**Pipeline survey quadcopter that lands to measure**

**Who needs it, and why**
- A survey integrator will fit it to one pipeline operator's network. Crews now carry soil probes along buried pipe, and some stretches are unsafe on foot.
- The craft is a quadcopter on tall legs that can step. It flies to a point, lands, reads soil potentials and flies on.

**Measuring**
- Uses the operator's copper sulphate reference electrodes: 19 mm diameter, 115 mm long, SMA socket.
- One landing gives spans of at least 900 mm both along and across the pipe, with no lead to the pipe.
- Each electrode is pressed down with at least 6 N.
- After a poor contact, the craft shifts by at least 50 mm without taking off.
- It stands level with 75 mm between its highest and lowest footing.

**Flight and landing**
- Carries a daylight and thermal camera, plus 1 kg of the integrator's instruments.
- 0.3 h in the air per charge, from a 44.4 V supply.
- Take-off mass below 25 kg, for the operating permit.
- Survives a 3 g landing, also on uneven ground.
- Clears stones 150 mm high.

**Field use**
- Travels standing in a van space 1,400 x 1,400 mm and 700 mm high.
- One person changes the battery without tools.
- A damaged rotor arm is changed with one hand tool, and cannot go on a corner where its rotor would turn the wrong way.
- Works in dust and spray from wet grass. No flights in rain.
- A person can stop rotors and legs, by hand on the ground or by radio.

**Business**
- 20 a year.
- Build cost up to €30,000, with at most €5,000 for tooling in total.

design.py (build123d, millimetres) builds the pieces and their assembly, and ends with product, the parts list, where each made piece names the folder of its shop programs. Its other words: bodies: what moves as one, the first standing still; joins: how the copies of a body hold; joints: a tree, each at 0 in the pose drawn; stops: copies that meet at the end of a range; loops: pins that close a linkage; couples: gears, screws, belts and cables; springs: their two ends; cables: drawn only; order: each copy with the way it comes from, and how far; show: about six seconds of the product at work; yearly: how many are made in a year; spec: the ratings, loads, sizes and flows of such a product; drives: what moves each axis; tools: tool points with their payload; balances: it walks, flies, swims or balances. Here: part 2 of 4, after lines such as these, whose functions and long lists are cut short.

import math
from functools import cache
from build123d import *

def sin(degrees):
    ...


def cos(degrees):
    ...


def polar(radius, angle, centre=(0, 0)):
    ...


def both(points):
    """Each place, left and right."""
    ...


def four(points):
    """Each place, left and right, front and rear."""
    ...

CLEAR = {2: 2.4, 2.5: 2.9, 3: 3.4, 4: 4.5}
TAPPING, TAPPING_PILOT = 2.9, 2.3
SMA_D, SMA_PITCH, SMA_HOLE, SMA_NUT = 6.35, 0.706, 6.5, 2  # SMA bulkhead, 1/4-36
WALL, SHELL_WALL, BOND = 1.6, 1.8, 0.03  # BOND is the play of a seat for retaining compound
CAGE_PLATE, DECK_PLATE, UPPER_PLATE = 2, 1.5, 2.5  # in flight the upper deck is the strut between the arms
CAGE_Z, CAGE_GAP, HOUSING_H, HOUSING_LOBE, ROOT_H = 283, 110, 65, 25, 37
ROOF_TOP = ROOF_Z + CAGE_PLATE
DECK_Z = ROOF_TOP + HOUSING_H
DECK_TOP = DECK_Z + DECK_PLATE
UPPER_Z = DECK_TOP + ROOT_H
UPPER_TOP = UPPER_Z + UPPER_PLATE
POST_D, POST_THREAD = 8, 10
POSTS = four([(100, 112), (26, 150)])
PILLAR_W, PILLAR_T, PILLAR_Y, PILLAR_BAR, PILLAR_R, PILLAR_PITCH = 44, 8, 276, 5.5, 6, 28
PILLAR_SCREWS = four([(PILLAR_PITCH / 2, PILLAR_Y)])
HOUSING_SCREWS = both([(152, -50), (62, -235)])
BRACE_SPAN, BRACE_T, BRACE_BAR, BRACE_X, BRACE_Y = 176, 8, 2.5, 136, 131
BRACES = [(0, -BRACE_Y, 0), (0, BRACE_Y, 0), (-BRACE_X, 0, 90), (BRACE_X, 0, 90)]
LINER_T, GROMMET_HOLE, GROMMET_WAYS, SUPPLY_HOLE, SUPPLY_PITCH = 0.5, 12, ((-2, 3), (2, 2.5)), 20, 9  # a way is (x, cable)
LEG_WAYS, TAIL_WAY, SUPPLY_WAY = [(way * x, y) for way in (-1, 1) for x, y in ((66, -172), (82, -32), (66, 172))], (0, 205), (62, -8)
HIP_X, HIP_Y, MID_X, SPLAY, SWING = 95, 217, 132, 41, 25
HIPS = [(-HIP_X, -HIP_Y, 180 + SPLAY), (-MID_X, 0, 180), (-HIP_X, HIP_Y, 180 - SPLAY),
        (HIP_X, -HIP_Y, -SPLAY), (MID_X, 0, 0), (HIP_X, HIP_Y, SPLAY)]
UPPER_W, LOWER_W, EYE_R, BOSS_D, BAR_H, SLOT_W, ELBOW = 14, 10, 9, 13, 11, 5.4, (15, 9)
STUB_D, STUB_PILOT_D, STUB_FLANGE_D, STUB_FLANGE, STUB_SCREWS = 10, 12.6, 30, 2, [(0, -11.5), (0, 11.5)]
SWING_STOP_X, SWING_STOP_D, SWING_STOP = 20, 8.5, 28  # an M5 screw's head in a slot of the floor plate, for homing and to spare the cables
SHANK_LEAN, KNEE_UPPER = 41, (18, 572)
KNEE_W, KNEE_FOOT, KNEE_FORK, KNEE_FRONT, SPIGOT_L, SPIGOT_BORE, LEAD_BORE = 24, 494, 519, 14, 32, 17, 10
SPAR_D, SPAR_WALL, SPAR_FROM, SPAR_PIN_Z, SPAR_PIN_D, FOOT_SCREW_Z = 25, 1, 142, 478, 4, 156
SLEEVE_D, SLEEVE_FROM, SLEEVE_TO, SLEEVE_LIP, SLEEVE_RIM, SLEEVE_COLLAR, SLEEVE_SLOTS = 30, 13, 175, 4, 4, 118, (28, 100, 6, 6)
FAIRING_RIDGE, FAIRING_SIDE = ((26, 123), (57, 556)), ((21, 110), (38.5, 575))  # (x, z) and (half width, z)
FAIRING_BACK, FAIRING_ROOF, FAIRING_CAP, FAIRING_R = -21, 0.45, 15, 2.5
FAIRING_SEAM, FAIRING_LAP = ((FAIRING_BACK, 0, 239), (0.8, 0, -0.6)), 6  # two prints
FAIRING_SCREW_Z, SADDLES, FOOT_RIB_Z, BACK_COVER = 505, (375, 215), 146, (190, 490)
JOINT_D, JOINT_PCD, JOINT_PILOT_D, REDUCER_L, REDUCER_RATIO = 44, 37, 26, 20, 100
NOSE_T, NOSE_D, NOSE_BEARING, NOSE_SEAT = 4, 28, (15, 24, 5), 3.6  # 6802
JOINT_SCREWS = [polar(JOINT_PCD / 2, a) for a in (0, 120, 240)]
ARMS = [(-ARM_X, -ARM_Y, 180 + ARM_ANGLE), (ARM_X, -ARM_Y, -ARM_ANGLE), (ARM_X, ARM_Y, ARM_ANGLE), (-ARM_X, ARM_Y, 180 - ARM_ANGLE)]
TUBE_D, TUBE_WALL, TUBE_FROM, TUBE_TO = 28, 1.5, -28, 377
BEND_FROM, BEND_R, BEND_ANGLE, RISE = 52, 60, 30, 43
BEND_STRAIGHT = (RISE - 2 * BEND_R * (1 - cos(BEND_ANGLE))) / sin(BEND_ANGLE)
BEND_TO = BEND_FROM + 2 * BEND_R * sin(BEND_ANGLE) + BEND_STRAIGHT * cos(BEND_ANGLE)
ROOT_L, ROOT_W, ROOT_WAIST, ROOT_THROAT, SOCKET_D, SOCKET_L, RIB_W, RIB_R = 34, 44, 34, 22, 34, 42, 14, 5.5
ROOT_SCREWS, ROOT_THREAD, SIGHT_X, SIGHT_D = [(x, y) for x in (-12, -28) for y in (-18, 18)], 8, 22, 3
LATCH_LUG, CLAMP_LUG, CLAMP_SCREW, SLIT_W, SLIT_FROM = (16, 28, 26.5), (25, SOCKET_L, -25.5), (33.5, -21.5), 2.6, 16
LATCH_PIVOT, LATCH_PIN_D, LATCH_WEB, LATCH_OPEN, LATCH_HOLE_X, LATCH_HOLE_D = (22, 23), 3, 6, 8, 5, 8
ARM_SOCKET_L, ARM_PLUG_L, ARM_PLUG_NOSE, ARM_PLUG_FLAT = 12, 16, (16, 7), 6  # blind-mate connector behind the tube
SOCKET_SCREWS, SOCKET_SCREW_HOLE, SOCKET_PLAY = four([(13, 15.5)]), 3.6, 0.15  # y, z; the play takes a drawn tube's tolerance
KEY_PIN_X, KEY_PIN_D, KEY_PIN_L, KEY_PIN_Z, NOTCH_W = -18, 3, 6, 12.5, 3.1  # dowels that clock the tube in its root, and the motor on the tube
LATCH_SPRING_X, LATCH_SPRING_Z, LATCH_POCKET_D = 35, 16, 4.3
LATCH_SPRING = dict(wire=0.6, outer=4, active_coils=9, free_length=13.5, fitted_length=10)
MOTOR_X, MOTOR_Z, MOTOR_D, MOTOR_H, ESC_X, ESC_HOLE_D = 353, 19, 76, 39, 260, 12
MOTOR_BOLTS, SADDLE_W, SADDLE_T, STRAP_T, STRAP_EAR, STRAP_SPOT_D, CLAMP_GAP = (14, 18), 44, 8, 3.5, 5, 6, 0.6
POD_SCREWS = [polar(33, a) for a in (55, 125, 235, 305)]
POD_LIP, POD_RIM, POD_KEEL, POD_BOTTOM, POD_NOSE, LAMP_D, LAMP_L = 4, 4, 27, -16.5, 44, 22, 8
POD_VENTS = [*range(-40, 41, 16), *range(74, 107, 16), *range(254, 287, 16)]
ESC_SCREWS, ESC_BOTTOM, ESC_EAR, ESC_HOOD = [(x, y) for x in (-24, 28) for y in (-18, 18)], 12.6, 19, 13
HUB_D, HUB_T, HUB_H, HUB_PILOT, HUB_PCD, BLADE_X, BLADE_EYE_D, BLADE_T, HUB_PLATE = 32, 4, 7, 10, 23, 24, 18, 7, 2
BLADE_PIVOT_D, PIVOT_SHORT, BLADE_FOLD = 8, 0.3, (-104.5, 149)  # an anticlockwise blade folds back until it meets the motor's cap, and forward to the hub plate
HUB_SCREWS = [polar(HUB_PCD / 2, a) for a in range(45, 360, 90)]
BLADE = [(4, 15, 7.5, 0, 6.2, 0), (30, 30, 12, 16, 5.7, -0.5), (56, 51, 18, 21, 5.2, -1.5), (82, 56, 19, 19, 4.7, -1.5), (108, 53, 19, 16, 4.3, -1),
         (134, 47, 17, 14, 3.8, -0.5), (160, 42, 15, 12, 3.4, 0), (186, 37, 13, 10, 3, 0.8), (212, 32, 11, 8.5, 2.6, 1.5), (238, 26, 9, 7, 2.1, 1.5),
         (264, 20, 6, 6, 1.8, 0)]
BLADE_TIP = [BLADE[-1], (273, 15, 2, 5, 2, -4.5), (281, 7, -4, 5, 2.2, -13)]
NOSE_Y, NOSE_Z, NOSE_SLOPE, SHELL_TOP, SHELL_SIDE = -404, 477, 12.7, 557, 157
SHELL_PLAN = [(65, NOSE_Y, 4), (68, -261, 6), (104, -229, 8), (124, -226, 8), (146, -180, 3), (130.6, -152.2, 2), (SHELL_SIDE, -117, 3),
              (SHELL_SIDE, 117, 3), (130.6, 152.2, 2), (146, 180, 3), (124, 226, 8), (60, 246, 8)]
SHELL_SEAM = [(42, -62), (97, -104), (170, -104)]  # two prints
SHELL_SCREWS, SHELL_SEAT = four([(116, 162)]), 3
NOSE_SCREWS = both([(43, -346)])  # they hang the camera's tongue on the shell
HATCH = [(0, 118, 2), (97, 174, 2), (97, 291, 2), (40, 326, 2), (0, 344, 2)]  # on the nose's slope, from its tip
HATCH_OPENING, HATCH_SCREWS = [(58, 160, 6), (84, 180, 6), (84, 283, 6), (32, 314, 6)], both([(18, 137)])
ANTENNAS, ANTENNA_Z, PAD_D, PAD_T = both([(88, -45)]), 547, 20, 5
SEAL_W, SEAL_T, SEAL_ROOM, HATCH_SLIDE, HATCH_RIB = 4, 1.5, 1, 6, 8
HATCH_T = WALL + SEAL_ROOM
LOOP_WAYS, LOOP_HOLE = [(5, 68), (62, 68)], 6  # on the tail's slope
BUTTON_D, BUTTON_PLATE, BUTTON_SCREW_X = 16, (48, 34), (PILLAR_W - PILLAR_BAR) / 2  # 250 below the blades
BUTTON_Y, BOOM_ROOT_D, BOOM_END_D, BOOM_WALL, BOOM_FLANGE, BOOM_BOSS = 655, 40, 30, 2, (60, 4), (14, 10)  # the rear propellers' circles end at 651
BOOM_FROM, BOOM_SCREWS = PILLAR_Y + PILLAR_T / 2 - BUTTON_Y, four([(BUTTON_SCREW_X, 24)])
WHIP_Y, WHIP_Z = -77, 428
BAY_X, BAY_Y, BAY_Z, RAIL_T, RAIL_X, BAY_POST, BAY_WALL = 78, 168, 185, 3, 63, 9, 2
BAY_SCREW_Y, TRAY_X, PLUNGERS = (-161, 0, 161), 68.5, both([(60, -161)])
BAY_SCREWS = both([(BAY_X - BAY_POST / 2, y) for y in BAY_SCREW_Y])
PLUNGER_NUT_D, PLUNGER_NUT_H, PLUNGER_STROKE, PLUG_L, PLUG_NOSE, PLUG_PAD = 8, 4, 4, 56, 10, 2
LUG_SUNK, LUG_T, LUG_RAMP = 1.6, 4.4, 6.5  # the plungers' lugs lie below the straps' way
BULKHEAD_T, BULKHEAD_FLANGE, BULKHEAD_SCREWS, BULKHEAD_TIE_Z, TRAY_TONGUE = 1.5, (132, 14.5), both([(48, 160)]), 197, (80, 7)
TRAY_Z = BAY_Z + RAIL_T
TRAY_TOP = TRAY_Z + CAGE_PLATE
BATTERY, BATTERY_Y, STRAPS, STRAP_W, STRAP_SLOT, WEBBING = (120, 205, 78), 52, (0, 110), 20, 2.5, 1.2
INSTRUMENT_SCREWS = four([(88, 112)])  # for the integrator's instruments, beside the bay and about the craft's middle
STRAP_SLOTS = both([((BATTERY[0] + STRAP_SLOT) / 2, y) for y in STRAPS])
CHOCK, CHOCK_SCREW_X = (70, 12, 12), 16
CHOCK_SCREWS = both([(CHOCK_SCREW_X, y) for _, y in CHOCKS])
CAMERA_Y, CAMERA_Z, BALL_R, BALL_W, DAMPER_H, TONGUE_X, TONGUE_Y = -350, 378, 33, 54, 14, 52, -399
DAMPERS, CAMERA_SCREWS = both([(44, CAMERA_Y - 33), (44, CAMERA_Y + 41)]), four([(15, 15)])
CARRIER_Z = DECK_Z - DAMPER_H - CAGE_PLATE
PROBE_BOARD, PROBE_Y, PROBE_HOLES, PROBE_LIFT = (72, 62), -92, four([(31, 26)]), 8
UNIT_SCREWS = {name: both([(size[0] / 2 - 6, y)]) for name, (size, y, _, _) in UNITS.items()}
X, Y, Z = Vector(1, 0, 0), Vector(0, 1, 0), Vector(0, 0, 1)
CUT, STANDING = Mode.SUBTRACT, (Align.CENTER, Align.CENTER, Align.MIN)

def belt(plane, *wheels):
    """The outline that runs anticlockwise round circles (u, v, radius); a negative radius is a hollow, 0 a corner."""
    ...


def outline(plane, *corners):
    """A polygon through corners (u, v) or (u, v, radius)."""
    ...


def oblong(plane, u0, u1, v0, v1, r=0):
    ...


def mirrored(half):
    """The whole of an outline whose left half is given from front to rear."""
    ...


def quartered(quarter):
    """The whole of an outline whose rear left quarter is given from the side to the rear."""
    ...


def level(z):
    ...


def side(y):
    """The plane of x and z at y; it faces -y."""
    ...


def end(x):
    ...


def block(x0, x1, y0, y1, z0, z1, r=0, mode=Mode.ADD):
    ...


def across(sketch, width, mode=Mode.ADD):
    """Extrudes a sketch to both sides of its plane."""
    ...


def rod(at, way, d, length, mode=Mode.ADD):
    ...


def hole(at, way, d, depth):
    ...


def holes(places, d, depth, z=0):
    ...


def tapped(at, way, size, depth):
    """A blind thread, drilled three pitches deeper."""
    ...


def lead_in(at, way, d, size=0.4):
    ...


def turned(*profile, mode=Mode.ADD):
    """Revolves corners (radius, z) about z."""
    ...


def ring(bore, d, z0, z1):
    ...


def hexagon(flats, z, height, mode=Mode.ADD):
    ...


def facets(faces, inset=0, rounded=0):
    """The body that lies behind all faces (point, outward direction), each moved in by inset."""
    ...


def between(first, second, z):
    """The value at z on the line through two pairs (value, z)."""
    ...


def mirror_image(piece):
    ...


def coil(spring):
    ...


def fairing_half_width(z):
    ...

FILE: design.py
@cache
def fairing_body(inset):
    """The whole fairing, run on past its open back and foot."""
    ridge = lambda z: between(*FAIRING_RIDGE, z)
    lean, taper, up = ridge(1) - ridge(0), fairing_half_width(1) - fairing_half_width(0), Vector(sin(SHANK_LEAN), 0, cos(SHANK_LEAN))
    faces = [(Vector(KNEE_UPPER[0], 0, KNEE_UPPER[1]) + up * FAIRING_CAP, up), ((FAIRING_BACK - 15, 0, 0), -X), ((0, 0, 70), -Z)]
    for way in (-1, 1):
        faces += [((0, way * fairing_half_width(0), 0), (0, way, -taper)), ((ridge(0), 0, 0), (1, way * FAIRING_ROOF, -lean)), ((0, 0, 610), (0, way * 0.3, 1))]
    with BuildPart(mode=Mode.PRIVATE) as body:
        add(facets(faces, inset, max(FAIRING_R - inset, 0)))
        across(outline(Plane.XZ, (ridge(212) + 3, 212 - 1.4 * inset), (ridge(222) - 4.5 - inset, 222 - 0.5 * inset), (ridge(464) - 5.5 - inset, 464 + 0.5 * inset),
                       (ridge(477) + 3, 477 + 1.4 * inset)), 60, CUT)  # the flat along the ridge
    return body.part


def fairing_screws():
    return [(way * (fairing_half_width(z) - 5.4), z) for z in SADDLES for way in (-1, 1)]


def fairing_rib(z, d=SPAR_D):
    """A rib that sits on the spar or the sleeve; those on the spar have bosses for the back cover"""
    back = FAIRING_BACK + WALL
    screws = [y for y, at in fairing_screws() if at == z]
    with BuildPart(mode=Mode.PRIVATE) as rib:
        block(back, 60, -45, 45, z - 1, z + 1)
        for y in screws:
            block(back, back + 11, *sorted((y - math.copysign(3.6, y), math.copysign(45, y))), z - 3.6, z + 3.6)
        add(fairing_body(WALL / 2), mode=Mode.INTERSECT)
        extrude(belt(level(z - 5), (0, 0, d / 2 + 0.1), (-40, 0, d / 2 + 1)), 10, dir=Z, mode=CUT)
        for y in screws:
            hole((back, y, z), X, TAPPING_PILOT, 9.5)
    return rib.part


def make_upper_fairing():
    """It leans as on the robot, so that its cap lies level."""
    seam = Plane(FAIRING_SEAM[0], z_dir=FAIRING_SEAM[1])
    with BuildPart() as lap:
        add(fairing_body(WALL + 0.25))
        split(bisect_by=seam.offset(FAIRING_LAP), keep=Keep.BOTTOM)
        add(fairing_body(WALL / 2).split(seam.offset(-0.2), Keep.BOTTOM))
        add(fairing_body(2 * WALL), mode=CUT)
        split(bisect_by=seam.offset(-FAIRING_LAP), keep=Keep.TOP)
        split(bisect_by=end(FAIRING_BACK + WALL + 1), keep=Keep.TOP)
    with BuildPart() as boss:
        rod((KNEE_FRONT, 0, FAIRING_SCREW_Z), X, 10.5, 50)
        add(fairing_body(WALL / 2), mode=Mode.INTERSECT)
    with BuildPart() as upright:
        add(fairing_body(0))
        add(fairing_body(WALL), mode=CUT)
        split(bisect_by=seam.offset(-0.1), keep=Keep.BOTTOM)
        split(bisect_by=end(FAIRING_BACK), keep=Keep.TOP)
        add([lap.part, boss.part, fairing_rib(SADDLES[0])])
        hole((KNEE_FRONT, 0, FAIRING_SCREW_Z), X, CLEAR[3], 3)
        hole((KNEE_FRONT + 3, 0, FAIRING_SCREW_Z), X, 7, 50)
        across(outline(Plane.XZ, (-30, 595), (10, 595), (-30, 595 + 40 * sin(SHANK_LEAN) / cos(SHANK_LEAN))), UPPER_W + 4, CUT)  # way for the upper link
    with BuildPart() as part:
        add(upright.part, rotation=(0, -SHANK_LEAN, 0))
    return part.part


def make_lower_fairing():
    with BuildPart() as part:
        add(fairing_body(0))
        add(fairing_body(WALL), mode=CUT)
        split(bisect_by=Plane(FAIRING_SEAM[0], z_dir=FAIRING_SEAM[1]).offset(0.1), keep=Keep.TOP)
        split(bisect_by=Plane((FAIRING_RIDGE[0][0], 0, FAIRING_RIDGE[0][1]), z_dir=(-1, 0, 2)), keep=Keep.TOP)
        split(bisect_by=end(FAIRING_BACK), keep=Keep.TOP)
        add([fairing_rib(SADDLES[1]), fairing_rib(FOOT_RIB_Z, SLEEVE_D)])
    return part.part


def make_back_cover():
    """Closes the fairings, and draws their ribs onto the spar."""
    edge = [(fairing_half_width(z) - WALL - 0.4, z, 3) for z in BACK_COVER]
    with BuildPart() as part:
        extrude(outline(end(FAIRING_BACK), *mirrored(edge)), WALL, dir=X)
        block(FAIRING_BACK + WALL, -7, -WALL / 2, WALL / 2, *BACK_COVER)
        for z in SADDLES:
            block(FAIRING_BACK + WALL, -7, -11, 11, z - 2, z + 2)
        hole((0, 0, BACK_COVER[0]), Z, SPAR_D + 0.1, BACK_COVER[1] - BACK_COVER[0])
        for y, z in fairing_screws():
            hole((FAIRING_BACK, y, z), X, CLEAR[3], WALL)
    return part.part


# ================================================================ Arm and rotor

def make_arm_root():
    """A block between the decks, with a slit socket for the tube, lugs for the latch above and for the clamp screw below."""
    r, high = SOCKET_D / 2, ROOT_H / 2
    with BuildPart() as part:
        with BuildSketch(Plane.YZ) as socket:
            Circle(r)
            with Locations((0, (LATCH_LUG[2] + CLAMP_LUG[2]) / 2)):
                Rectangle(RIB_W, LATCH_LUG[2] - CLAMP_LUG[2])
            fillet([v for v in socket.vertices() if abs(math.hypot(v.X, v.Y) - r) < 0.01 and abs(v.X) < RIB_W], RIB_R)
        extrude(amount=SOCKET_L)
        for x0, x1 in ((0, LATCH_LUG[0]), (LATCH_LUG[1], SOCKET_L)):
            block(x0, x1, -r, r, r + 0.2, 30, mode=CUT)
        block(0, SOCKET_L, -LATCH_WEB / 2 - 0.2, LATCH_WEB / 2 + 0.2, r + 0.2, 30, mode=CUT)
        block(0, CLAMP_LUG[0], -r, r, -30, -r - 0.2, mode=CUT)
        extrude(oblong(end(-ROOT_L), -ROOT_W / 2, ROOT_W / 2, -high, high, 1), ROOT_L, dir=X)
        for way in (-1, 1):
            hole((-ROOT_L, way * (ROOT_WAIST / 2 + 8.5), 0), X, 17, ROOT_L)
        hole((TUBE_FROM, 0, 0), X, TUBE_D + SOCKET_PLAY, SOCKET_L - TUBE_FROM)
        lead_in((SOCKET_L, 0, 0), -X, TUBE_D + SOCKET_PLAY, 0.6)
        hole((-ROOT_L, 0, 0), X, ROOT_THROAT, ROOT_L)
        extrude(belt(level(-30), (SLIT_FROM, 0, SLIT_W / 2), (SOCKET_L + 5, 0, SLIT_W / 2)), 20, dir=Z, mode=CUT)
        for x, y in ROOT_SCREWS:
            for way in (-1, 1):
                tapped((x, y, way * high), Z * -way, 4, ROOT_THREAD)
        for y, z in SOCKET_SCREWS:
            hole((0, y, z), -X, SOCKET_SCREW_HOLE, ROOT_L)
        hole((KEY_PIN_X, 0, 0), Z, KEY_PIN_D - 0.02, high)
        hole((LATCH_HOLE_X, 0, 0), Z, LATCH_HOLE_D, 30)
        hole((SIGHT_X, -SOCKET_D, 0), Y, SIGHT_D, 2 * SOCKET_D)
        hole((LATCH_SPRING_X, 0, LATCH_SPRING_Z), Z, LATCH_POCKET_D, 5)
        hole((LATCH_PIVOT[0], -RIB_W, LATCH_PIVOT[1]), Y, LATCH_PIN_D - 0.02, 2 * RIB_W)
        hole((CLAMP_SCREW[0], 0, CLAMP_SCREW[1]), -Y, CLEAR[3], RIB_W)
        hole((CLAMP_SCREW[0], 0, CLAMP_SCREW[1]), Y, 3, RIB_W)
    return part.part


def make_latch():
    """A rocker whose tooth drops through socket and tube. The pivot lies above the tooth, so a tube that is pushed in
    lifts it, and one that is pulled draws it shut. Pressed, its belly stops on the socket's mouth."""
    (x, z), rest = LATCH_PIVOT, SOCKET_D / 2 + 0.2
    belly = z - (z - rest) * cos(LATCH_OPEN) + (SOCKET_L - x) * sin(LATCH_OPEN)
    pad = [(68, 25), (68, 27.5, 1), (2, 33.5, 1), (2, 31)]
    with BuildPart() as part:
        across(outline(Plane.XZ, (4, 12.2), (7, 12.2), (7, rest + 3, 1.6), (11, rest + 3, 1.6), (11, rest), (14, rest), (17, belly, 3), (46, belly, 3),
                       (56, 26.1), (2, 31), (4, 22, 3)), LATCH_WEB)
        across(outline(Plane.XZ, *pad), RIB_W)
        hole((x, -RIB_W, z), Y, LATCH_PIN_D + 0.1, 2 * RIB_W)
        hole((LATCH_SPRING_X, 0, LATCH_SPRING_Z), Z, LATCH_POCKET_D, LATCH_SPRING["fitted_length"])
    return part.part


def make_latch_spring():
    return coil(LATCH_SPRING)


def make_arm_tube():
    """Two notches in its end clock the plug; the upper one also runs onto the root's dowel, which keeps the motor upright."""
    half, round_end = NOTCH_W / 2, TUBE_FROM + ARM_PLUG_L - NOTCH_W / 2
    with BuildPart() as part:
        with BuildLine(Plane.XZ) as path:
            Line((TUBE_FROM, 0), (BEND_FROM, 0))
            JernArc((BEND_FROM, 0), (1, 0), BEND_R, BEND_ANGLE)
            PolarLine(polar(BEND_R, BEND_ANGLE - 90, (BEND_FROM, BEND_R)), BEND_STRAIGHT, BEND_ANGLE)
            CenterArc((BEND_TO, RISE - BEND_R), BEND_R, 90 + BEND_ANGLE, -BEND_ANGLE)
            Line((BEND_TO, RISE), (TUBE_TO, RISE))
        with BuildSketch(end(TUBE_FROM)):
            Circle(TUBE_D / 2)
            Circle(TUBE_D / 2 - TUBE_WALL, mode=CUT)
        sweep(path=path.wire())
        hole((LATCH_HOLE_X, 0, 0), Z, LATCH_HOLE_D, TUBE_D)
        hole((ESC_X, 0, RISE), Z, ESC_HOLE_D, TUBE_D)
        holes([(MOTOR_X + way * MOTOR_BOLTS[0], 0) for way in (-1, 1)], NOTCH_W, TUBE_D, RISE)
        across(belt(Plane.XY, (round_end, 0, half), (TUBE_FROM - 3, 0, half)), 2 * TUBE_D, CUT)
        across(outline(Plane.XY, (TUBE_FROM, -half - 1), (TUBE_FROM + 2, -half), (TUBE_FROM + 2, half), (TUBE_FROM, half + 1)), 2 * TUBE_D, CUT)
    return part.part


def plug_nose(play):
    """Round with one flat. The pair of a clockwise rotor is fitted turned by half a turn, so that no arm goes home in the wrong root."""
    d, length = ARM_PLUG_NOSE
    with BuildPart(mode=Mode.PRIVATE) as nose:
        turned((0, 0), (d / 2 + play, 0), (d / 2 + play, 1 - length), (d / 2 + play - 1, -length), (0, -length))
        split(bisect_by=side(ARM_PLUG_FLAT + play), keep=Keep.TOP)
    return nose.part


def make_arm_socket():
    """Both halves of the connector have z = 0 at the tube's end, and z along the arm. The flange is screwed against the root's back."""
    throat = ROOT_L + TUBE_FROM
    with BuildPart() as part:
        rod((0, 0, 0), -Z, ROOT_THROAT - 0.1, throat)
        block(0.2 - ROOT_H / 2, ROOT_H / 2 - 0.2, -16, 16, -ARM_SOCKET_L, -throat, 2)
        add(plug_nose(0.15), mode=CUT)
        holes([(z, y) for y, z in SOCKET_SCREWS], 3, ARM_SOCKET_L - throat, -ARM_SOCKET_L)
    return part.part


def make_arm_plug():
    """Its two ribs stop at the ends of the tube's notches."""
    rib = NOTCH_W / 2 - 0.05
    with BuildPart() as part:
        rod((0, 0, 0), Z, TUBE_D - 2 * TUBE_WALL - 0.2, ARM_PLUG_L)
        across(belt(Plane.YZ, (0, ARM_PLUG_L - rib, rib), (0, ARM_PLUG_L - rib - 1, rib)), TUBE_D - 0.6)
        add(plug_nose(0))
    return part.part


def make_motor_saddle():
    """Lies on the tube, under the motor, with a dowel in the tube's wall"""
    with BuildPart() as part:
        across(oblong(Plane.YZ, -SADDLE_W / 2, SADDLE_W / 2, CLAMP_GAP / 2, MOTOR_Z, 1), SADDLE_T)
        hole((-SADDLE_T, 0, 0), X, TUBE_D, 2 * SADDLE_T)
        holes([(0, -MOTOR_BOLTS[1]), (0, MOTOR_BOLTS[1])], CLEAR[3], MOTOR_Z)
        holes([(0, 0)], KEY_PIN_D - 0.02, MOTOR_Z)
    return part.part


def make_motor_strap():
    top, low = -CLAMP_GAP / 2, -CLAMP_GAP / 2 - STRAP_EAR
    with BuildPart() as part:
        across(outline(Plane.YZ, *mirrored([(8, -TUBE_D / 2 - STRAP_T, 6), (14.5, -11, 4), (14.5, low, 1.6), (SADDLE_W / 2, low, 1), (SADDLE_W / 2, top)])), SADDLE_T)
        hole((-SADDLE_T, 0, 0), X, TUBE_D, 2 * SADDLE_T)
        holes([(0, -MOTOR_BOLTS[1]), (0, MOTOR_BOLTS[1])], CLEAR[3], STRAP_EAR, low)
        holes([(0, -MOTOR_BOLTS[1]), (0, MOTOR_BOLTS[1])], STRAP_SPOT_D, 5, low - 5)
    return part.part


def motor_bolts():
    return four([MOTOR_BOLTS])


def make_motor_base():
    with BuildPart() as part:
        turned((9.5, 0), (MOTOR_D / 2 - 2.4, 0), (MOTOR_D / 2 - 2.4, POD_RIM + 0.2), (MOTOR_D / 2, POD_RIM + 0.2), (MOTOR_D / 2, 6.5), (MOTOR_D / 2 - 1, 7), (12.5, 7), (12.5, 29), (9.5, 29), (9.5, 23), (8.5, 23), (8.5, 8.5), (9.5, 8.5))
        holes([polar(25, a) for a in (0, 90, 180, 270)], 15, 7)
        holes(motor_bolts(), 3, 7)
        holes(POD_SCREWS, 2.5, 7)
    return part.part


def make_motor_stator():
    """62 x 18, 24 wound teeth"""
    with BuildPart() as part:
        ring(25, 40, 10, 28)
        with Locations((0, 0, 19)):
            with PolarLocations(24.4, 24):
                Box(9.6, 4.6, 22.6)
            with PolarLocations(30, 24):
                Box(1.8, 6.2, 18)
    return part.part


def make_motor_can():
    """Steel ring with 28 magnets."""
    with BuildPart() as part:
        ring(68, MOTOR_D - 1, 7.6, 31)
        with Locations((0, 0, 19)), PolarLocations(32.9, 28):
            Box(2.8, 5.8, 18)
    return part.part


def make_motor_cap():
    """The bell's top with its cooling vanes, and the shaft."""
    r = MOTOR_D / 2 + 0.5
    with BuildPart() as part:
        turned((0, 1), (5.5, 1), (5.5, 2.5), (4, 2.5), (4, 29), (5.5, 29), (5.5, 31.5), (16, 31.5), (16, 36.5), (r, 36.5), (r, 37.7), (19, MOTOR_H),
               (HUB_PILOT / 2 - 0.02, MOTOR_H), (HUB_PILOT / 2 - 0.02, MOTOR_H + 3), (0, MOTOR_H + 3))
        ring(64, 2 * r - 1, 31, 32)
        with Locations((0, 0, 34.25)), PolarLocations(31.5, 18):
            Box(12.8, 1.4, 4.5)
        holes(HUB_SCREWS, 3, 7, MOTOR_H - 7)
        sunk = [polar(31, a) for a in range(0, 360, 60)]  # the heads of the screws that hold the top on its vanes
        holes(sunk, 4.4, 2, MOTOR_H - 1.6)
        for x, y in sunk:
            rod((x, y, MOTOR_H - 1.6), Z, 3.8, 0.8)
        holes(sunk, 1.6, 2, MOTOR_H - 1.6)
    return part.part


def make_hub():
    """Each blade turns on a spigot, which takes its pull; the screw only sets how stiffly it folds."""
    with BuildPart() as part:
        extrude(belt(Plane.XY, (BLADE_X, 0, BLADE_EYE_D / 2 + 0.5), (0, 0, HUB_D / 2), (-BLADE_X, 0, BLADE_EYE_D / 2 + 0.5), (0, 0, HUB_D / 2)), HUB_T, dir=Z)
        for x in (-BLADE_X, BLADE_X):
            rod((x, 0, HUB_T), Z, BLADE_EYE_D, HUB_H - HUB_T)
            rod((x, 0, HUB_H), Z, BLADE_PIVOT_D - 0.05, BLADE_T - PIVOT_SHORT)
            holes([(x, 0)], 4, HUB_H + BLADE_T)
        holes([(0, 0)], HUB_PILOT, HUB_T)
        lead_in((0, 0, 0), Z, HUB_PILOT)
        holes(HUB_SCREWS, CLEAR[3], HUB_T)
    return part.part


def make_hub_plate():
    r = BLADE_EYE_D / 2
    with BuildPart() as part:
        extrude(belt(Plane.XY, (BLADE_X, 0, r), (0, 24, -20), (-BLADE_X, 0, r), (0, -24, -20)), HUB_PLATE, dir=Z)
        holes(both([(BLADE_X, 0)]), CLEAR[4], HUB_PLATE)
    return part.part


def aerofoil(x, chord, nose, angle, thick, z):
    round_the_nose = [(1, -0.04), (0.7, 0.3), (0.35, 0.52), (0.08, 0.3), (0, -0.08), (0.08, -0.36), (0.35, -0.46), (0.7, -0.32), (1, -0.2)]
    points = [Vector(nose - chord * along, thick * high) for along, high in round_the_nose]
    with BuildSketch(Plane((x, 0, z), x_dir=(0, cos(angle), sin(angle)), z_dir=X), mode=Mode.PRIVATE) as section:
        with BuildLine():
            add(Edge.make_spline(points, parameters=list(range(len(points)))))
            Line(points[-1], points[0])
        make_face()
    return section.sketch


def make_blade_anticlockwise():
    """Origin at the bolt, half way through the eye; the tip turns down."""
    with BuildPart() as part:
        for rows in (BLADE, BLADE_TIP):
            loft([aerofoil(*row) for row in rows])
        rod((0, 0, -BLADE_T / 2), Z, BLADE_EYE_D, BLADE_T)
        hole((0, 0, -BLADE_T), Z, BLADE_PIVOT_D + 0.05, 2 * BLADE_T)
    return part.part


def make_blade_clockwise():
    return mirror_image(make_blade_anticlockwise())


def pod_body(inset):
    """A bowl under the motor, a keel round the tube and a nose for the lamp; origin on the tube's axis."""
    r, top = MOTOR_D / 2 - 0.5 - inset, MOTOR_Z + POD_RIM + inset
    keel = [((0, 0, POD_BOTTOM), -Z), ((0, 0, top + 10), Z), ((-70, 0, 0), -X), ((34, 0, 0), X)]
    for way in (-1, 1):
        keel += [((0, way * POD_KEEL, 0), Y * way), ((0, way * POD_KEEL, -8), (0, way * 0.8, -1)), ((19, way * POD_KEEL, 0), (1, way * 1.1, 0))]
    with BuildPart(mode=Mode.PRIVATE) as body:
        add(facets(keel, inset, 3 - inset))
        split(bisect_by=level(top), keep=Keep.BOTTOM)
        turned((0, top), (r, top), (r, 10, 8), (24 - inset, 1), (0, 1))
        revolve(outline(Plane.XY, (20, 0), (POD_NOSE - 6 * inset, 0), (POD_NOSE - 6 * inset, 13 - inset, 1), (34, 16 - inset), (20, 16 - inset)), Axis.X)
    return body.part


def make_pod():
    with BuildPart() as bosses:
        for x, y in POD_SCREWS:
            rod((x, y, 4), Z, 8.6, MOTOR_Z - 4)
        add(pod_body(WALL / 2), mode=Mode.INTERSECT)
    with BuildPart() as part:
        add(pod_body(0))
        across(oblong(Plane.XZ, -33, 18, -8.5, -6.5, 0.9), 2 * POD_KEEL + 1.6)  # a band along the keel's crease
        add(pod_body(WALL), mode=CUT)
        add(bosses.part)
        across(outline(Plane.XZ, (-80, -20), (-25, -20), (-50, 11), (-50, 25), (-80, 25)), 70, CUT)
        for x, y in POD_SCREWS:
            hole((x, y, 0), Z, CLEAR[2.5], MOTOR_Z)
            extrude(belt(level(-10), (x, y, 2.7), (1.3 * x, 1.3 * y, 2.7)), MOTOR_Z - POD_LIP + 10, dir=Z, mode=CUT)
        with Locations(*[Location((*polar(MOTOR_D / 2, angle), MOTOR_Z + POD_RIM), angle) for angle in POD_VENTS]):
            Box(8, 5.5, 4, mode=CUT)
        for x in (-MOTOR_BOLTS[0], MOTOR_BOLTS[0]):  # the straps stand out through the keel, which also drains there
            block(x - SADDLE_T / 2 - 0.4, x + SADDLE_T / 2 + 0.4, -12, 12, -20, -12, mode=CUT)
        hole((4, -30, -1), Y, 4.5, 60)
        hole((POD_NOSE, 0, 0), -X, LAMP_D + 0.2, LAMP_L)
        hole((POD_NOSE, 0, 0), -X, 12, 20)
    return part.part


def make_lamp():
    with BuildPart() as part:
        turned((0, 0), (LAMP_D / 2, 0), (LAMP_D / 2, LAMP_L), (6, LAMP_L + 2.5, 12), (0, LAMP_L + 2.5))
    return part.part


def make_speed_controller():
    """Potted under a finned lid, with a seat for the tube, a hood over the motor's wires, and a grommet that takes its leads into the tube."""
    with BuildPart() as part:
        block(-40, 40, -21, 21, ESC_BOTTOM, 27.7, 3)
        block(-39.6, 39.6, -20.6, 20.6, 27.7, 28.3, 2.6)
        block(-40, 40, -21, 21, 28.3, 30, 3)
        extrude(oblong(end(40), -10, 10, 19, 27.5, 2), ESC_HOOD, dir=X)
        with Locations((0, 0, 30)), GridLocations(1, 5.2, 1, 8):
            with Locations((24, 0)):
                Box(31, 1.6, 12, align=STANDING)
            with Locations(*[(x, 0) for x in (-33, -21, -9, 3)]):
                Box(9.5, 1.6, 6.5, align=STANDING)
        hole((-45, 0, 0), X, TUBE_D, 90)
        rod((0, 0, TUBE_D / 2), -Z, ESC_HOLE_D - 0.3, 3.5)
        hole((0, 0, TUBE_D / 2), -Z, ESC_HOLE_D - 1.8, 3.5)
        holes(ESC_SCREWS, 2.5, 20, ESC_BOTTOM)
        for x, y in ESC_SCREWS:
            extrude(belt(level(ESC_EAR), (x, y, 2.5), (x, 1.5 * y, 2.5)), 30, dir=Z, mode=CUT)
    return part.part


def make_cradle():
    """Three straps that draw the speed controller onto the tube."""
    r, top, (first, _), (last, _) = TUBE_D / 2, ESC_BOTTOM - CLAMP_GAP, ESC_SCREWS[0], ESC_SCREWS[-1]
    with BuildPart() as part:
        extrude(belt(end(first - 3.2), (0, 0, r + 2.4), (r + 3.4, top, 0), (-r - 3.4, top, 0)), last - first + 6.4, dir=X)
        for x in (first, (first + last) / 2, last):
            block(x - 3, x + 3, -5, 5, -r - 4, -r, 1)
        for x, y in ESC_SCREWS:
            rod((x, y, 1), Z, 6, top - 1)
        for x in (0.75 * first + 0.25 * last, 0.25 * first + 0.75 * last):
            across(belt(Plane.XZ, (x, -3, 9.8), (x, -30, 9.8)), 60, CUT)
        extrude(belt(end(first - 5), (0, 0, r + 0.05), (0, 30, r + 0.3)), last - first + 10, dir=X, mode=CUT)
        holes(ESC_SCREWS, 1.8, top)
    return part.part


# ================================================================ Body

def hip_places():
    return [(x, y) for x, y, _ in HIPS]


def spread(frames, points):
    """Where points, given in each of the frames (x, y, angle), lie on a plate."""
    return [polar(v, angle + 90, polar(u, angle, (x, y))) for x, y, angle in frames for u, v in points]


def windows(depth, *corners, r=8, ends=(-1, 1), sides=(-1, 1)):
    """Cuts a lightening window and its mirror images"""
    for sx in sides:
        for sy in ends:
            extrude(outline(Plane.XY, *[(sx * x, sy * y, r) for x, y in corners]), depth, dir=Z, mode=CUT)


def floor_nuts():
    return spread(HIPS, STUB_SCREWS) + BULKHEAD_SCREWS + INSTRUMENT_SCREWS


def brace_screws():
    return spread(BRACES, both([(BRACE_SPAN / 2, 0)]))


def make_floor_plate():
    with BuildPart() as part:
        extrude(belt(Plane.XY, *quartered([(MID_X, 0, 28), (126, 55, -14), (126, 168, -14), (HIP_X, HIP_Y, 28), (52, 263, -18), (20, PILLAR_Y, 6)])), CAGE_PLATE, dir=Z)
        windows(CAGE_PLATE, *mirrored([(63, 7), (63, 138)]), sides=[1])
        windows(CAGE_PLATE, *mirrored([(60, 168), (72, 190), (62, 230)]), sides=[1])
        windows(CAGE_PLATE, (84, 18), (102, 18), (102, 98), (84, 98), r=6)
        windows(CAGE_PLATE, (84, 126), (102, 126), (102, 186), (84, 186), r=6)
        with BuildSketch():
            for x, y, angle in HIPS:
                SlotArc(Edge.make_three_point_arc(*[polar(SWING_STOP_X, angle + k * (SWING_STOP - 1), (x, y)) for k in (-1, 0, 1)]), SWING_STOP_D + 0.7)
        extrude(amount=CAGE_PLATE, dir=Z, mode=CUT)
        holes(hip_places(), STUB_PILOT_D + 0.3, CAGE_PLATE)
        holes(floor_nuts(), 4.2, CAGE_PLATE)
        holes(POSTS, CLEAR[4], CAGE_PLATE)
        holes(PILLAR_SCREWS + BAY_SCREWS + UNIT_SCREWS["Rangefinder"], CLEAR[3], CAGE_PLATE)
    return part.part


def housing_outline(z, inset=0):
    wheels = [(SHELL_SIDE - 10, 85, 10), (128, 118, -8), (HIP_X, HIP_Y, HOUSING_LOBE), (34, 247, -8), (16, PILLAR_Y - 4, 10)]
    return belt(level(z), *quartered([(x, y, r - inset) for x, y, r in wheels]))


def make_roof_plate():
    """Carries the six swing modules and the power electronics."""
    with BuildPart() as part:
        extrude(housing_outline(0), CAGE_PLATE, dir=Z)
        windows(CAGE_PLATE, (44, -100), (102, -100), (102, 100), (44, 100), ends=[1])
        windows(CAGE_PLATE, (114, 32), (143, 32), (143, 86), (114, 96))
        windows(CAGE_PLATE, (42, 125), (106, 125), (106, 185), (64, 197), (42, 174))
        windows(CAGE_PLATE, *mirrored([(20, 166), (52, 200), (52, 228)]), sides=[1])
        windows(CAGE_PLATE, *mirrored([(17, 14), (17, 92)]), sides=[1])
        windows(CAGE_PLATE, *mirrored([(17, 116), (17, 152)]), sides=[1])
        holes(hip_places(), NOSE_D, CAGE_PLATE)
        holes(POSTS, CLEAR[4], CAGE_PLATE)
        holes(spread(HIPS, JOINT_SCREWS) + PILLAR_SCREWS + housing_screws() + UNIT_SCREWS["Power unit"] + UNIT_SCREWS["Radio"], CLEAR[3], CAGE_PLATE)
        holes([(x, PROBE_Y + y) for x, y in PROBE_HOLES], 4.2, CAGE_PLATE)
    return part.part


def make_roof_liner():
    """A film bonded under the roof plate. It shuts the windows against spray and dust, and every cable passes it in a split grommet"""
    with BuildPart() as part:
        extrude(outline(Plane.XY, *quartered([(148, 90, 4), (112, 103, 4), (112, 192, 4), (57, 205, 4), (57, 233, 4)])), LINER_T, dir=Z)
        holes(hip_places(), JOINT_D + 2, LINER_T)
        holes(POSTS + UNIT_SCREWS["Power unit"] + UNIT_SCREWS["Radio"] + [(x, PROBE_Y + y) for x, y in PROBE_HOLES], POST_D + 0.6, LINER_T)
        holes([*LEG_WAYS, TAIL_WAY], GROMMET_HOLE, LINER_T)
        holes([SUPPLY_WAY], SUPPLY_HOLE, LINER_T)
    return part.part


def housing_screws():
    return HOUSING_SCREWS + [(-x, -y) for x, y in HOUSING_SCREWS]

def make_post():
    with BuildPart() as part:
        rod((0, 0, 0), Z, POST_D, CAGE_GAP)
        chamfer(part.edges().filter_by(GeomType.CIRCLE), 0.3)
        tapped((0, 0, 0), Z, 4, POST_THREAD)
        tapped((0, 0, CAGE_GAP), -Z, 4, POST_THREAD)
    return part.part


def make_pillar():
    half = PILLAR_W / 2
    with BuildPart() as part:
        across(oblong(Plane.XZ, -half, half, 0, CAGE_GAP, 1), PILLAR_T)
        across(oblong(Plane.XZ, PILLAR_BAR - half, half - PILLAR_BAR, 7, CAGE_GAP - 7, PILLAR_R), PILLAR_T, CUT)
        for z in (0, CAGE_GAP - 10):
            holes(both([(PILLAR_PITCH / 2, 0)]), 3, 10, z)
        for x, z in BOOM_SCREWS:  # on the outer face, for the stop button's boom
            tapped((x, -PILLAR_T / 2, CAGE_GAP / 2 + z), Y, 2.5, 5)
    return part.part


def make_button_plate():
    width, height = BUTTON_PLATE
    with BuildPart() as part:
        block(-width / 2, width / 2, -height / 2, height / 2, 0, CAGE_PLATE, 4)
        holes([(0, 0)], BUTTON_D + 0.3, CAGE_PLATE)
        holes(both([(BUTTON_SCREW_X, 0)]), CLEAR[3], CAGE_PLATE)
    return part.part


def make_button_boom():
    """Holds the stop button out behind the rear propellers' circles; z = 0 is the panel's face"""
    half, (height, flange), (boss_h, boss_l), rear = BUTTON_PLATE[0] / 2, BOOM_FLANGE, BOOM_BOSS, -CAGE_PLATE
    with BuildPart() as part:
        turned((0, BOOM_FROM), (BOOM_ROOT_D / 2, BOOM_FROM), (BOOM_END_D / 2, rear), (0, rear))
        block(-half, half, -height / 2, height / 2, BOOM_FROM, BOOM_FROM + flange, 4)
        block(-half, half, -boss_h / 2, boss_h / 2, rear - boss_l, rear, 4)
        turned((0, BOOM_FROM), (BOOM_ROOT_D / 2 - BOOM_WALL, BOOM_FROM), (BOOM_END_D / 2 - BOOM_WALL, rear), (0, rear), mode=CUT)
        holes(BOOM_SCREWS, CLEAR[2.5], flange, BOOM_FROM)
        holes(both([(BUTTON_SCREW_X, 0)]), TAPPING_PILOT, boss_l, rear - boss_l)
    return part.part


def make_deck_brace():
    """A cross between two arm roots, screwed to both decks: with it they are one box that rolls and pitches stiffly"""
    outer, inner, high, waist = (BRACE_SPAN + BRACE_T) / 2, (BRACE_SPAN - BRACE_T) / 2, ROOT_H / 2, 1.5
    apex = (BRACE_BAR - waist) * inner / (high - waist)
    with BuildPart() as part:
        across(outline(Plane.XZ, *quartered([(outer, high), (inner, high), (0, waist, 20)])), BRACE_T)
        for way in (-1, 1):
            across(outline(Plane.XZ, (way * apex, 0, 3), (way * inner, BRACE_BAR - high, 3), (way * inner, high - BRACE_BAR, 3)), BRACE_T, CUT)
            for up in (-1, 1):
                tapped((way * BRACE_SPAN / 2, 0, up * high), Z * -up, 4, ROOT_THREAD)
    return part.part


def make_housing_half():
    """Covers the swing modules and the power electronics; front and rear are alike."""
    with BuildPart() as part:
        extrude(housing_outline(0), HOUSING_H, dir=Z)
        extrude(housing_outline(0, WALL), HOUSING_H - 1.2, dir=Z, mode=CUT)
        extrude(outline(level(1), *quartered([(144, 88, 8), (110, 104, 4), (110, 198, 8), (60, 226, 8)])), HOUSING_H, dir=Z, mode=CUT)
        for x, y in HOUSING_SCREWS:
            rod((x, y, 0), Z, 8, HOUSING_H - 0.5)
        holes(HOUSING_SCREWS, TAPPING_PILOT, 10)
        holes(spread(ARMS, ROOT_SCREWS) + brace_screws(), 8.6, 3, HOUSING_H - 2.6)
        holes(spread([hip for hip in HIPS if hip[1]], [(HOUSING_LOBE, 0)]), 0.8, HOUSING_H)  # a seam runs down each lobe
        split(bisect_by=side(-0.15), keep=Keep.TOP)
        hole((-SHELL_SIDE, WHIP_Y, WHIP_Z - ROOF_TOP), X, SMA_HOLE, 3)
    return part.part


def shell_plan(z, inset=0):
    with BuildSketch(level(z), mode=Mode.PRIVATE) as plan:
        add(outline(Plane.XY, *mirrored(SHELL_PLAN)))
        if inset:
            offset(amount=-inset)
    return plan.sketch


def make_lower_deck():
    """Closes the shell from below; its tongue carries the camera."""
    with BuildPart() as part:
        extrude(shell_plan(0, SHELL_WALL + 0.7), DECK_PLATE, dir=Z)
        for way in (-1, 1):
            block(*sorted((way * TONGUE_X, way * 80)), NOSE_Y, -290, 0, DECK_PLATE, mode=CUT)
        block(-80, 80, NOSE_Y, TONGUE_Y, 0, DECK_PLATE, mode=CUT)
        windows(DECK_PLATE, (7, 7), (138, 7), (138, 76), (108, 88), (84, 100), (70, 136), (7, 136))
        windows(DECK_PLATE, (52, 156), (104, 156), (104, 196), (52, 220))
        windows(DECK_PLATE, *mirrored([(22, 164), (22, 226)]), sides=[1], ends=[1])
        windows(DECK_PLATE, *mirrored([(26, 166), (26, 220)]), sides=[1], ends=[-1])
        holes(POSTS + spread(ARMS, ROOT_SCREWS) + brace_screws(), CLEAR[4], DECK_PLATE)
        holes(DAMPERS + NOSE_SCREWS + UNIT_SCREWS["Computer"] + UNIT_SCREWS["Stop receiver"], CLEAR[3], DECK_PLATE)
    return part.part


def make_upper_deck():
    with BuildPart() as part:
        extrude(outline(Plane.XY, *quartered([(118, 50, 20), (154.5, 100, 6), (154.5, 113.5, 2), (126, 151.5, 3), (124, 171, 6), (104, 171, 8), (70, 118, 20)])), UPPER_PLATE, dir=Z)
        windows(UPPER_PLATE, (32, 6), (105, 6), (105, 54), (122, 80), (92, 104), (32, 104))
        windows(UPPER_PLATE, *mirrored([(20, 44), (20, 104)]), sides=[1], ends=[-1])
        holes(spread(ARMS, ROOT_SCREWS) + brace_screws(), CLEAR[4], UPPER_PLATE)
        holes(SHELL_SCREWS, 4.2, UPPER_PLATE)
        holes(UNIT_SCREWS["Receiver"], CLEAR[3], UPPER_PLATE)
    return part.part


NOSE = Plane((0, NOSE_Y, NOSE_Z), x_dir=X, z_dir=(0, -sin(NOSE_SLOPE), cos(NOSE_SLOPE)))
TAIL = Plane((0, 135, SHELL_TOP), x_dir=X, z_dir=(0, 0.3, 1))


@cache
def shell_roof(inset):
    faces = [(NOSE.origin, NOSE.z_dir), (TAIL.origin, TAIL.z_dir), ((0, 0, SHELL_TOP), Z)]
    for way in (-1, 1):
        faces += [(NOSE.from_local_coords((way * 98, 0)), NOSE.z_dir + X * way * 0.28), ((way * 28, 0, SHELL_TOP), (way * 0.18, 0, 1)),
                  ((way * 105, 0, 543), (way * 0.5, 0, 1)), ((way * 100, 120, 544), (way * 0.3, 0.16, 1))]
    return facets(faces, inset)


def front_of_seam(shift):
    """All that lies ahead of the shell's seam, moved back by shift."""
    with BuildPart(mode=Mode.PRIVATE) as region:
        extrude(outline(level(400), *mirrored([(170, -450), *[(x, y + shift) for x, y in SHELL_SEAM[::-1]]])), 200, dir=Z)
    return region.part


@cache
def whole_shell():
    with BuildPart() as fittings:
        add(front_of_seam(2.5))
        add([front_of_seam(-2.5), shell_roof(8)], mode=CUT)
        split(bisect_by=level(UPPER_TOP + 5), keep=Keep.TOP)
        for x, y in SHELL_SCREWS:
            rod((x, y, UPPER_TOP), Z, 11, 60)
        for x, y in NOSE_SCREWS:
            rod((x, y, DECK_TOP), Z, 8, 40)
        for x, y in HATCH_SCREWS:
            rod(NOSE.from_local_coords((x, y)), -NOSE.z_dir, 7.5, 10)
        add(shell_roof(SHELL_WALL / 2), mode=Mode.INTERSECT)
        extrude(shell_plan(DECK_Z, SHELL_WALL / 2), 110, dir=Z, mode=Mode.INTERSECT)
    with BuildPart() as room:
        extrude(shell_plan(DECK_Z - 5, SHELL_WALL), 110, dir=Z)
        add(shell_roof(SHELL_WALL), mode=Mode.INTERSECT)
    with BuildPart() as part:
        extrude(shell_plan(DECK_Z + 0.2), 110, dir=Z)
        add(shell_roof(0), mode=Mode.INTERSECT)
        add(room.part, mode=CUT)
        across(outline(Plane.YZ, (NOSE_Y - 5, DECK_Z), (-261, DECK_Z), (NOSE_Y - 5, DECK_Z + 4)), 160, CUT)
        add(fittings.part)
        for x, y, angle in ARMS:
            with Locations(Location((x, y, DECK_Z), angle)), Locations((-3, 0)):
                Box(12, ROOT_W + 1, UPPER_Z - DECK_Z + 0.4, align=STANDING, mode=CUT)
        holes(SHELL_SCREWS, CLEAR[3], SHELL_SEAT, UPPER_TOP)
        holes(SHELL_SCREWS, 7, 60, UPPER_TOP + SHELL_SEAT)
    return part.part


def make_shell_front():
    with BuildPart() as part:
        add(whole_shell())
        add(front_of_seam(0), mode=Mode.INTERSECT)
        across(outline(NOSE, *mirrored(HATCH_OPENING)), 6, CUT)
        holes(NOSE_SCREWS, TAPPING_PILOT, 11, DECK_TOP)
        for x, y in HATCH_SCREWS:
            hole(NOSE.from_local_coords((x, y)), -NOSE.z_dir, TAPPING_PILOT, 10)
    return part.part


def make_shell_rear():
    with BuildPart() as part:
        add(whole_shell())
        add(front_of_seam(0), mode=CUT)
        extrude(outline(level(SHELL_TOP - 1), *mirrored([(10, -46, 2), (10, 134, 2)])), 3, dir=Z)  # spine
        for place in ANTENNAS:  # level pads
            rod((*place, ANTENNA_Z), -Z, PAD_D, PAD_T)
            hole((*place, ANTENNA_Z), Z, PAD_D, 5)
            hole((*place, ANTENNA_Z), -Z, SMA_HOLE, PAD_T)
        for place in LOOP_WAYS:
            hole(TAIL.from_local_coords(place), -TAIL.z_dir, LOOP_HOLE, SHELL_WALL)
    return part.part


def round_the_opening(z, by, back=0):
    """The hatch opening's outline, grown by so much and moved back."""
    with BuildSketch(Plane((0, back, z)), mode=Mode.PRIVATE) as plan:
        add(outline(Plane.XY, *mirrored(HATCH_OPENING)))
        offset(amount=by)
    return plan.sketch


def make_hatch():
    """A rib stiffens it over its seal. The rib's lip slides under the opening's three rear edges, and two screws hold the tip."""
    rib, under = -HATCH_SLIDE - 0.5, -SHELL_WALL - 0.1
    with BuildPart() as part:
        extrude(outline(Plane.XY, *mirrored(HATCH)), HATCH_T, dir=Z)
        extrude(round_the_opening(0, SEAL_W + 1), SEAL_ROOM, dir=Z, mode=CUT)
        extrude(round_the_opening(SEAL_ROOM, rib), HATCH_RIB, dir=-Z)
        extrude(round_the_opening(under, rib, 2 * HATCH_SLIDE - 1), 2, dir=-Z)
        extrude(round_the_opening(SEAL_ROOM, rib - WALL), HATCH_RIB, dir=-Z, mode=CUT)
        holes(HATCH_SCREWS, CLEAR[3], HATCH_T)
    return part.part


def make_hatch_seal():
    """Closed-cell foam, squeezed by a third"""
    with BuildPart() as part:
        extrude(round_the_opening(0, SEAL_W + 0.5), SEAL_T, dir=Z)
        extrude(round_the_opening(0, 0.5), SEAL_T, dir=Z, mode=CUT)
    return part.part


def make_antenna():
    with BuildPart() as part:
        turned((0, -10), (SMA_D / 2, -10), (SMA_D / 2, 0), (9.5, 0), (9.5, 12), (8.5, 13), (8.5, 40, 2), (0, 40))
    return part.part


def make_whip():
    """An elbow on a bulkhead stud along z; the whip points to +x."""
    with BuildPart() as part:
        turned((0, -7), (SMA_D / 2, -7), (SMA_D / 2, 0), (4.5, 0), (4.5, 6), (3.8, 6), (3.8, 28, 2), (0, 28))
        with Locations(Plane((0, 0, 24), z_dir=X)):
            Cone(3.4, 2.6, 84, align=STANDING)
    return part.part


# ================================================================ Battery bay, camera, electronics

def make_bay_wall():
    """The left wall, with the groove in which the tray slides; turned round it is the right one."""
    inner, guide = BAY_X - BAY_POST, TRAY_TOP + 0.4
    with BuildPart() as part:
        block(BAY_X - BAY_WALL, BAY_X, -BAY_Y + 4, BAY_Y - 4, BAY_Z, CAGE_Z)
        for y in BAY_SCREW_Y:
            block(inner, BAY_X, y - 7, y + 7, BAY_Z, CAGE_Z, 3)
            hole((BAY_X - BAY_POST / 2, y, CAGE_Z), -Z, TAPPING_PILOT, 14)
        block(RAIL_X, BAY_X - 1, -BAY_Y + 4, BAY_Y - 4, BAY_Z, TRAY_Z)
        block(RAIL_X + 1, BAY_X - 1, -BAY_Y + 18, BAY_Y - 18, guide, guide + 2)
        (x, y), top = PLUNGERS[1], TRAY_Z - LUG_SUNK
        for way in (-1, 1):
            near, crest = way * (-y - 8), way * (-y + 3)  # the ramp lifts the plunger's pin as the tray goes home
            tip = crest + way * LUG_RAMP
            extrude(outline(end(x - 7), (near, top - LUG_T), (tip, top - LUG_T), (tip, top - LUG_T + 0.6), (crest, top), (near, top)), BAY_X - x + 7, dir=X)
            hole((BAY_X - BAY_POST / 2, way * BAY_Y, BULKHEAD_TIE_Z), Y * -way, TAPPING_PILOT, 12.5)
        holes([(x, -y), (x, y)], 3.6, LUG_T, top - LUG_T)
    return part.part


def bulkhead_web():
    """The bulkhead below its bend, seen from the front; y = 0 is the walls' lower edge."""
    bend, slot, foot = CAGE_Z - BAY_Z - 2 * BULKHEAD_T, TRAY_Z - BAY_Z, TRAY_TONGUE[0] / 2 + 8
    with BuildPart(mode=Mode.PRIVATE) as web:
        extrude(outline(Plane.XY, *mirrored([(foot, -3, 2), (foot, slot, 2), (BAY_X, slot, 2), (BAY_X, bend - 5, 2), (BULKHEAD_FLANGE[0] / 2, bend - 5, 2), (BULKHEAD_FLANGE[0] / 2, bend)])),
                BULKHEAD_T, dir=Z)
        for window in ([(-52, 12), (52, 12), (0, 42)], [(-52, 84), (52, 84), (0, 54)], [(-66, 17), (-66, 79), (-12, 48)], [(66, 17), (66, 79), (12, 48)]):
            extrude(outline(Plane.XY, *[(*corner, 4) for corner in window]), BULKHEAD_T, dir=Z, mode=CUT)
        block(-TRAY_TONGUE[0] / 2 - 0.3, TRAY_TONGUE[0] / 2 + 0.3, slot - 0.3, slot + CAGE_PLATE + 0.3, 0, BULKHEAD_T, 0.5, CUT)
        holes(both([(BAY_X - BAY_POST / 2, BULKHEAD_TIE_Z - BAY_Z)]), CLEAR[3], BULKHEAD_T)
    return web.part


def make_bay_bulkhead():
    """Ties the walls, stops the tray and takes its tongue, so that a side load goes through metal into the floor plate"""
    t, top, (width, flange) = BULKHEAD_T, CAGE_Z - BAY_Z, BULKHEAD_FLANGE
    with BuildPart() as part:
        add(bulkhead_web())
        across(outline(Plane.YZ, (top - 3 * t, 0), (top, 0, 2 * t), (top, flange), (top - t, flange), (top - t, t, t), (top - 3 * t, t)), width)
        for x, y in BULKHEAD_SCREWS:
            hole((x, top, BAY_Y + t - y), -Y, CLEAR[3], t)
    return part.part


def make_tray():
    tongue, reach = TRAY_TONGUE
    with BuildPart() as part:
        extrude(outline(Plane.XY, *mirrored([(TRAY_X, -BAY_Y - 1, 4), (TRAY_X, BAY_Y, 4), (tongue / 2, BAY_Y), (tongue / 2, BAY_Y + 3), (tongue / 2 - 2, BAY_Y + reach, 1)])), CAGE_PLATE, dir=Z)
        for row, y in enumerate(range(-158, 110, 19)):  # chevrons of long and short slots
            for start, stop in (((6, 34), (47, 62)), ((6, 20), (33, 62)))[row % 2]:
                for way in (-1, 1):
                    ends = [(way * (1.5 + along * cos(38)), y + along * sin(38), 4.4) for along in (start, stop)]
                    if all(math.dist(ends[1][:2], screw) > 8 for screw in CHOCK_SCREWS):
                        extrude(belt(Plane.XY, *ends), CAGE_PLATE, dir=Z, mode=CUT)
        for x, y in STRAP_SLOTS:
            extrude(belt(Plane.XY, (x, y - STRAP_W / 2, STRAP_SLOT / 2), (x, y + STRAP_W / 2, STRAP_SLOT / 2)), CAGE_PLATE, dir=Z, mode=CUT)
        holes(PLUNGERS, PLUNGER_NUT_D, CAGE_PLATE)
        holes(CHOCK_SCREWS, CLEAR[3], CAGE_PLATE)
    return part.part


def make_chock():
    """One stands before the battery and one behind it"""
    width, depth, height = CHOCK
    with BuildPart() as part:
        block(-width / 2, width / 2, -depth / 2, depth / 2, 0, height, 3)
        chamfer(part.edges().group_by(Axis.Z)[-1], 1)
        holes(both([(CHOCK_SCREW_X, 0)]), TAPPING_PILOT, height)
    return part.part


def make_plunger_nut():
    with BuildPart() as part:
        hexagon(10, 0, PLUNGER_NUT_H)
        rod((0, 0, 0), -Z, PLUNGER_NUT_D + 0.04, CAGE_PLATE - 0.1)
        hole((0, 0, PLUNGER_NUT_H), -Z, 6, PLUNGER_NUT_H + CAGE_PLATE)
    return part.part


def make_plunger():
    """The body, with the spring inside; z = 0 is the tray's top."""
    with BuildPart() as part:
        turned((0, -CAGE_PLATE), (3, -CAGE_PLATE), (3, PLUNGER_NUT_H), (3.6, PLUNGER_NUT_H), (3.6, 10), (0, 10))
        hexagon(8, PLUNGER_NUT_H + 2, 3)
        hole((0, 0, 10), -Z, 3.06, 10 + CAGE_PLATE)
    return part.part


def make_plunger_pin():
    """With its ring; the round tip reaches into the wall's lug."""
    tip = -CAGE_PLATE - LUG_SUNK - PLUNGER_STROKE + 0.4
    with BuildPart() as part:
        turned((0, tip), (1.5, tip, 1), (1.5, 10), (2, 10), (2, 14), (0, 14))
        with Locations(Plane((0, 0, 18), z_dir=Y)):
            Torus(6, 0.7)
    return part.part


def make_battery():
    with BuildPart() as part:
        Box(*BATTERY, align=STANDING)
        fillet(part.edges(), 4)
    return part.part


def make_battery_strap():
    half = BATTERY[0] / 2
    with BuildPart() as part:
        across(oblong(Plane.XZ, -half - WEBBING, half + WEBBING, -CAGE_PLATE - WEBBING, BATTERY[2] + WEBBING, 1.4), STRAP_W)
        across(oblong(Plane.XZ, -half, half, -CAGE_PLATE, BATTERY[2], 0.2), STRAP_W, CUT)
    return part.part


def plug_section(x):
    return outline(end(x), (-12.5, 0), (9, 0), (12.5, 3.5), (12.5, 9.5), (9, 13), (-12.5, 13))


def make_main_plug():
    """The robot's half of a QS8 pair, which parts along x."""
    with BuildPart() as part:
        extrude(plug_section(0), PLUG_L / 2, dir=-X)
        extrude(oblong(end(0), -10, 10, 2, 11, 2), PLUG_NOSE, dir=X)
    return part.part


def make_battery_socket():
    with BuildPart() as part:
        extrude(plug_section(0), PLUG_L / 2, dir=X)
        extrude(oblong(end(0), -10.05, 10.05, 1.95, 11.05, 2), PLUG_NOSE, dir=X, mode=CUT)
    return part.part


def make_plug_pad():
    """Keeps the main plug from flailing in flight"""
    with BuildPart() as part:
        block(1, PLUG_L / 2 - 1, -11, 8, -PLUG_PAD, 0)
    return part.part


def make_camera_carrier():
    with BuildPart() as part:
        (_, front), (x, rear) = DAMPERS[0], DAMPERS[-1]
        front, rear = front - CAMERA_Y, rear - CAMERA_Y
        extrude(belt(Plane.XY, *mirrored([(0, front - 10, -16), (x, front, 7), (x + 4, (front + rear) / 2, -22), (x, rear, 7), (0, rear + 6, -16)])), CAGE_PLATE, dir=Z)
        holes([(x, y - CAMERA_Y) for x, y in DAMPERS] + CAMERA_SCREWS, CLEAR[3], CAGE_PLATE)
        holes([(0, 0)], 16, CAGE_PLATE)
    return part.part


def make_damper():
    with BuildPart() as part:
        turned((0, 6), (1.5, 6), (1.5, 0), (5.5, 0), (5.5, 4), (4.2, DAMPER_H / 2), (5.5, DAMPER_H - 4), (5.5, DAMPER_H), (1.5, DAMPER_H), (1.5, DAMPER_H + 6), (0, DAMPER_H + 6))
    return part.part


def make_light_bar():
    with BuildPart() as part:
        block(-49, 49, -3.5, 3.5, -5, 0, 1.5)
    return part.part


def make_camera_base():
    """The gimbal's pieces have their origin at the ball's centre."""
    top = CARRIER_Z - CAMERA_Z
    with BuildPart() as part:
        block(-22, 22, -22, 22, top - 14, top, 5)
        rod((0, 0, top - 14), -Z, 10, 10)
        holes(CAMERA_SCREWS, 3, 7, top - 7)
    return part.part


def make_camera_arm():
    """Pan motor above, roll motor behind."""
    top = CARRIER_Z - CAMERA_Z - 14.1
    with BuildPart() as part:
        turned((0, BALL_R + 2), (12, BALL_R + 2, 1.5), (12, top), (5.05, top), (5.05, top - 10), (0, top - 10))
        across(outline(Plane.YZ, (10, 41), (44, 41, 14), (44, 0), (52, 0), (52, 49, 20), (10, 49)), 16)
        rod((0, 40, 0), Y, 26, 13)
        hole((0, 40, 0), Y, 10.1, 8)
    return part.part


def make_camera_yoke():
    """Two caps of the ball, and the bow that joins them behind it."""
    with BuildPart() as part:
        across(outline(Plane.XY, *mirrored([(30, 6), (30, 26, 14), (12, 39.9, 12)])), 14)
        hole((0, 0, -10), Z, 2 * BALL_R + 1, 20)
        for way in (-1, 1):
            with Locations(Plane((0, 0, 0), z_dir=X * way)):
                Sphere(BALL_R, math.degrees(math.asin((BALL_W / 2 + 0.1) / BALL_R)), 90, align=None)
            block(*sorted((way * (BALL_W / 2 + 0.1), way * 30)), 6, 22, -7, 7)
            rod((way * 28, 0, 0), X * -way, 10, 7)
            hole((way * BALL_R, 0, 0), X * -way, 4.4, 1)
            rod((way * (BALL_R - 1), 0, 0), X * way, 3.6, 0.7)  # the head of the tilt axle's screw
        rod((0, 39, 0), Y, 10, 8.9)
    return part.part


CAMERA_EYES = ((12, 21), (-9, 15))  # height and diameter: thermal above, daylight below


def make_camera_ball():
    with BuildPart() as part:
        Sphere(BALL_R)
        Box(BALL_W, 80, 80, mode=Mode.INTERSECT)
        for way in (-1, 1):
            hole((way * BALL_W / 2, 0, 0), X * -way, 10.1, 6.2)
        extrude(belt(side(-22), *[(0, z, d / 2 + 2) for z, d in CAMERA_EYES]), 15, dir=-Y, mode=CUT)
    return part.part


def make_camera_lenses():
    with BuildPart() as part:
        extrude(belt(side(-22), *[(0, z, d / 2 + 1.8) for z, d in CAMERA_EYES]), 2, dir=-Y)
        for z, d in CAMERA_EYES:
            rod((0, -24, z), -Y, d, 3.5)
            hole((0, -26.5, z), -Y, d - 4, 1)
    return part.part
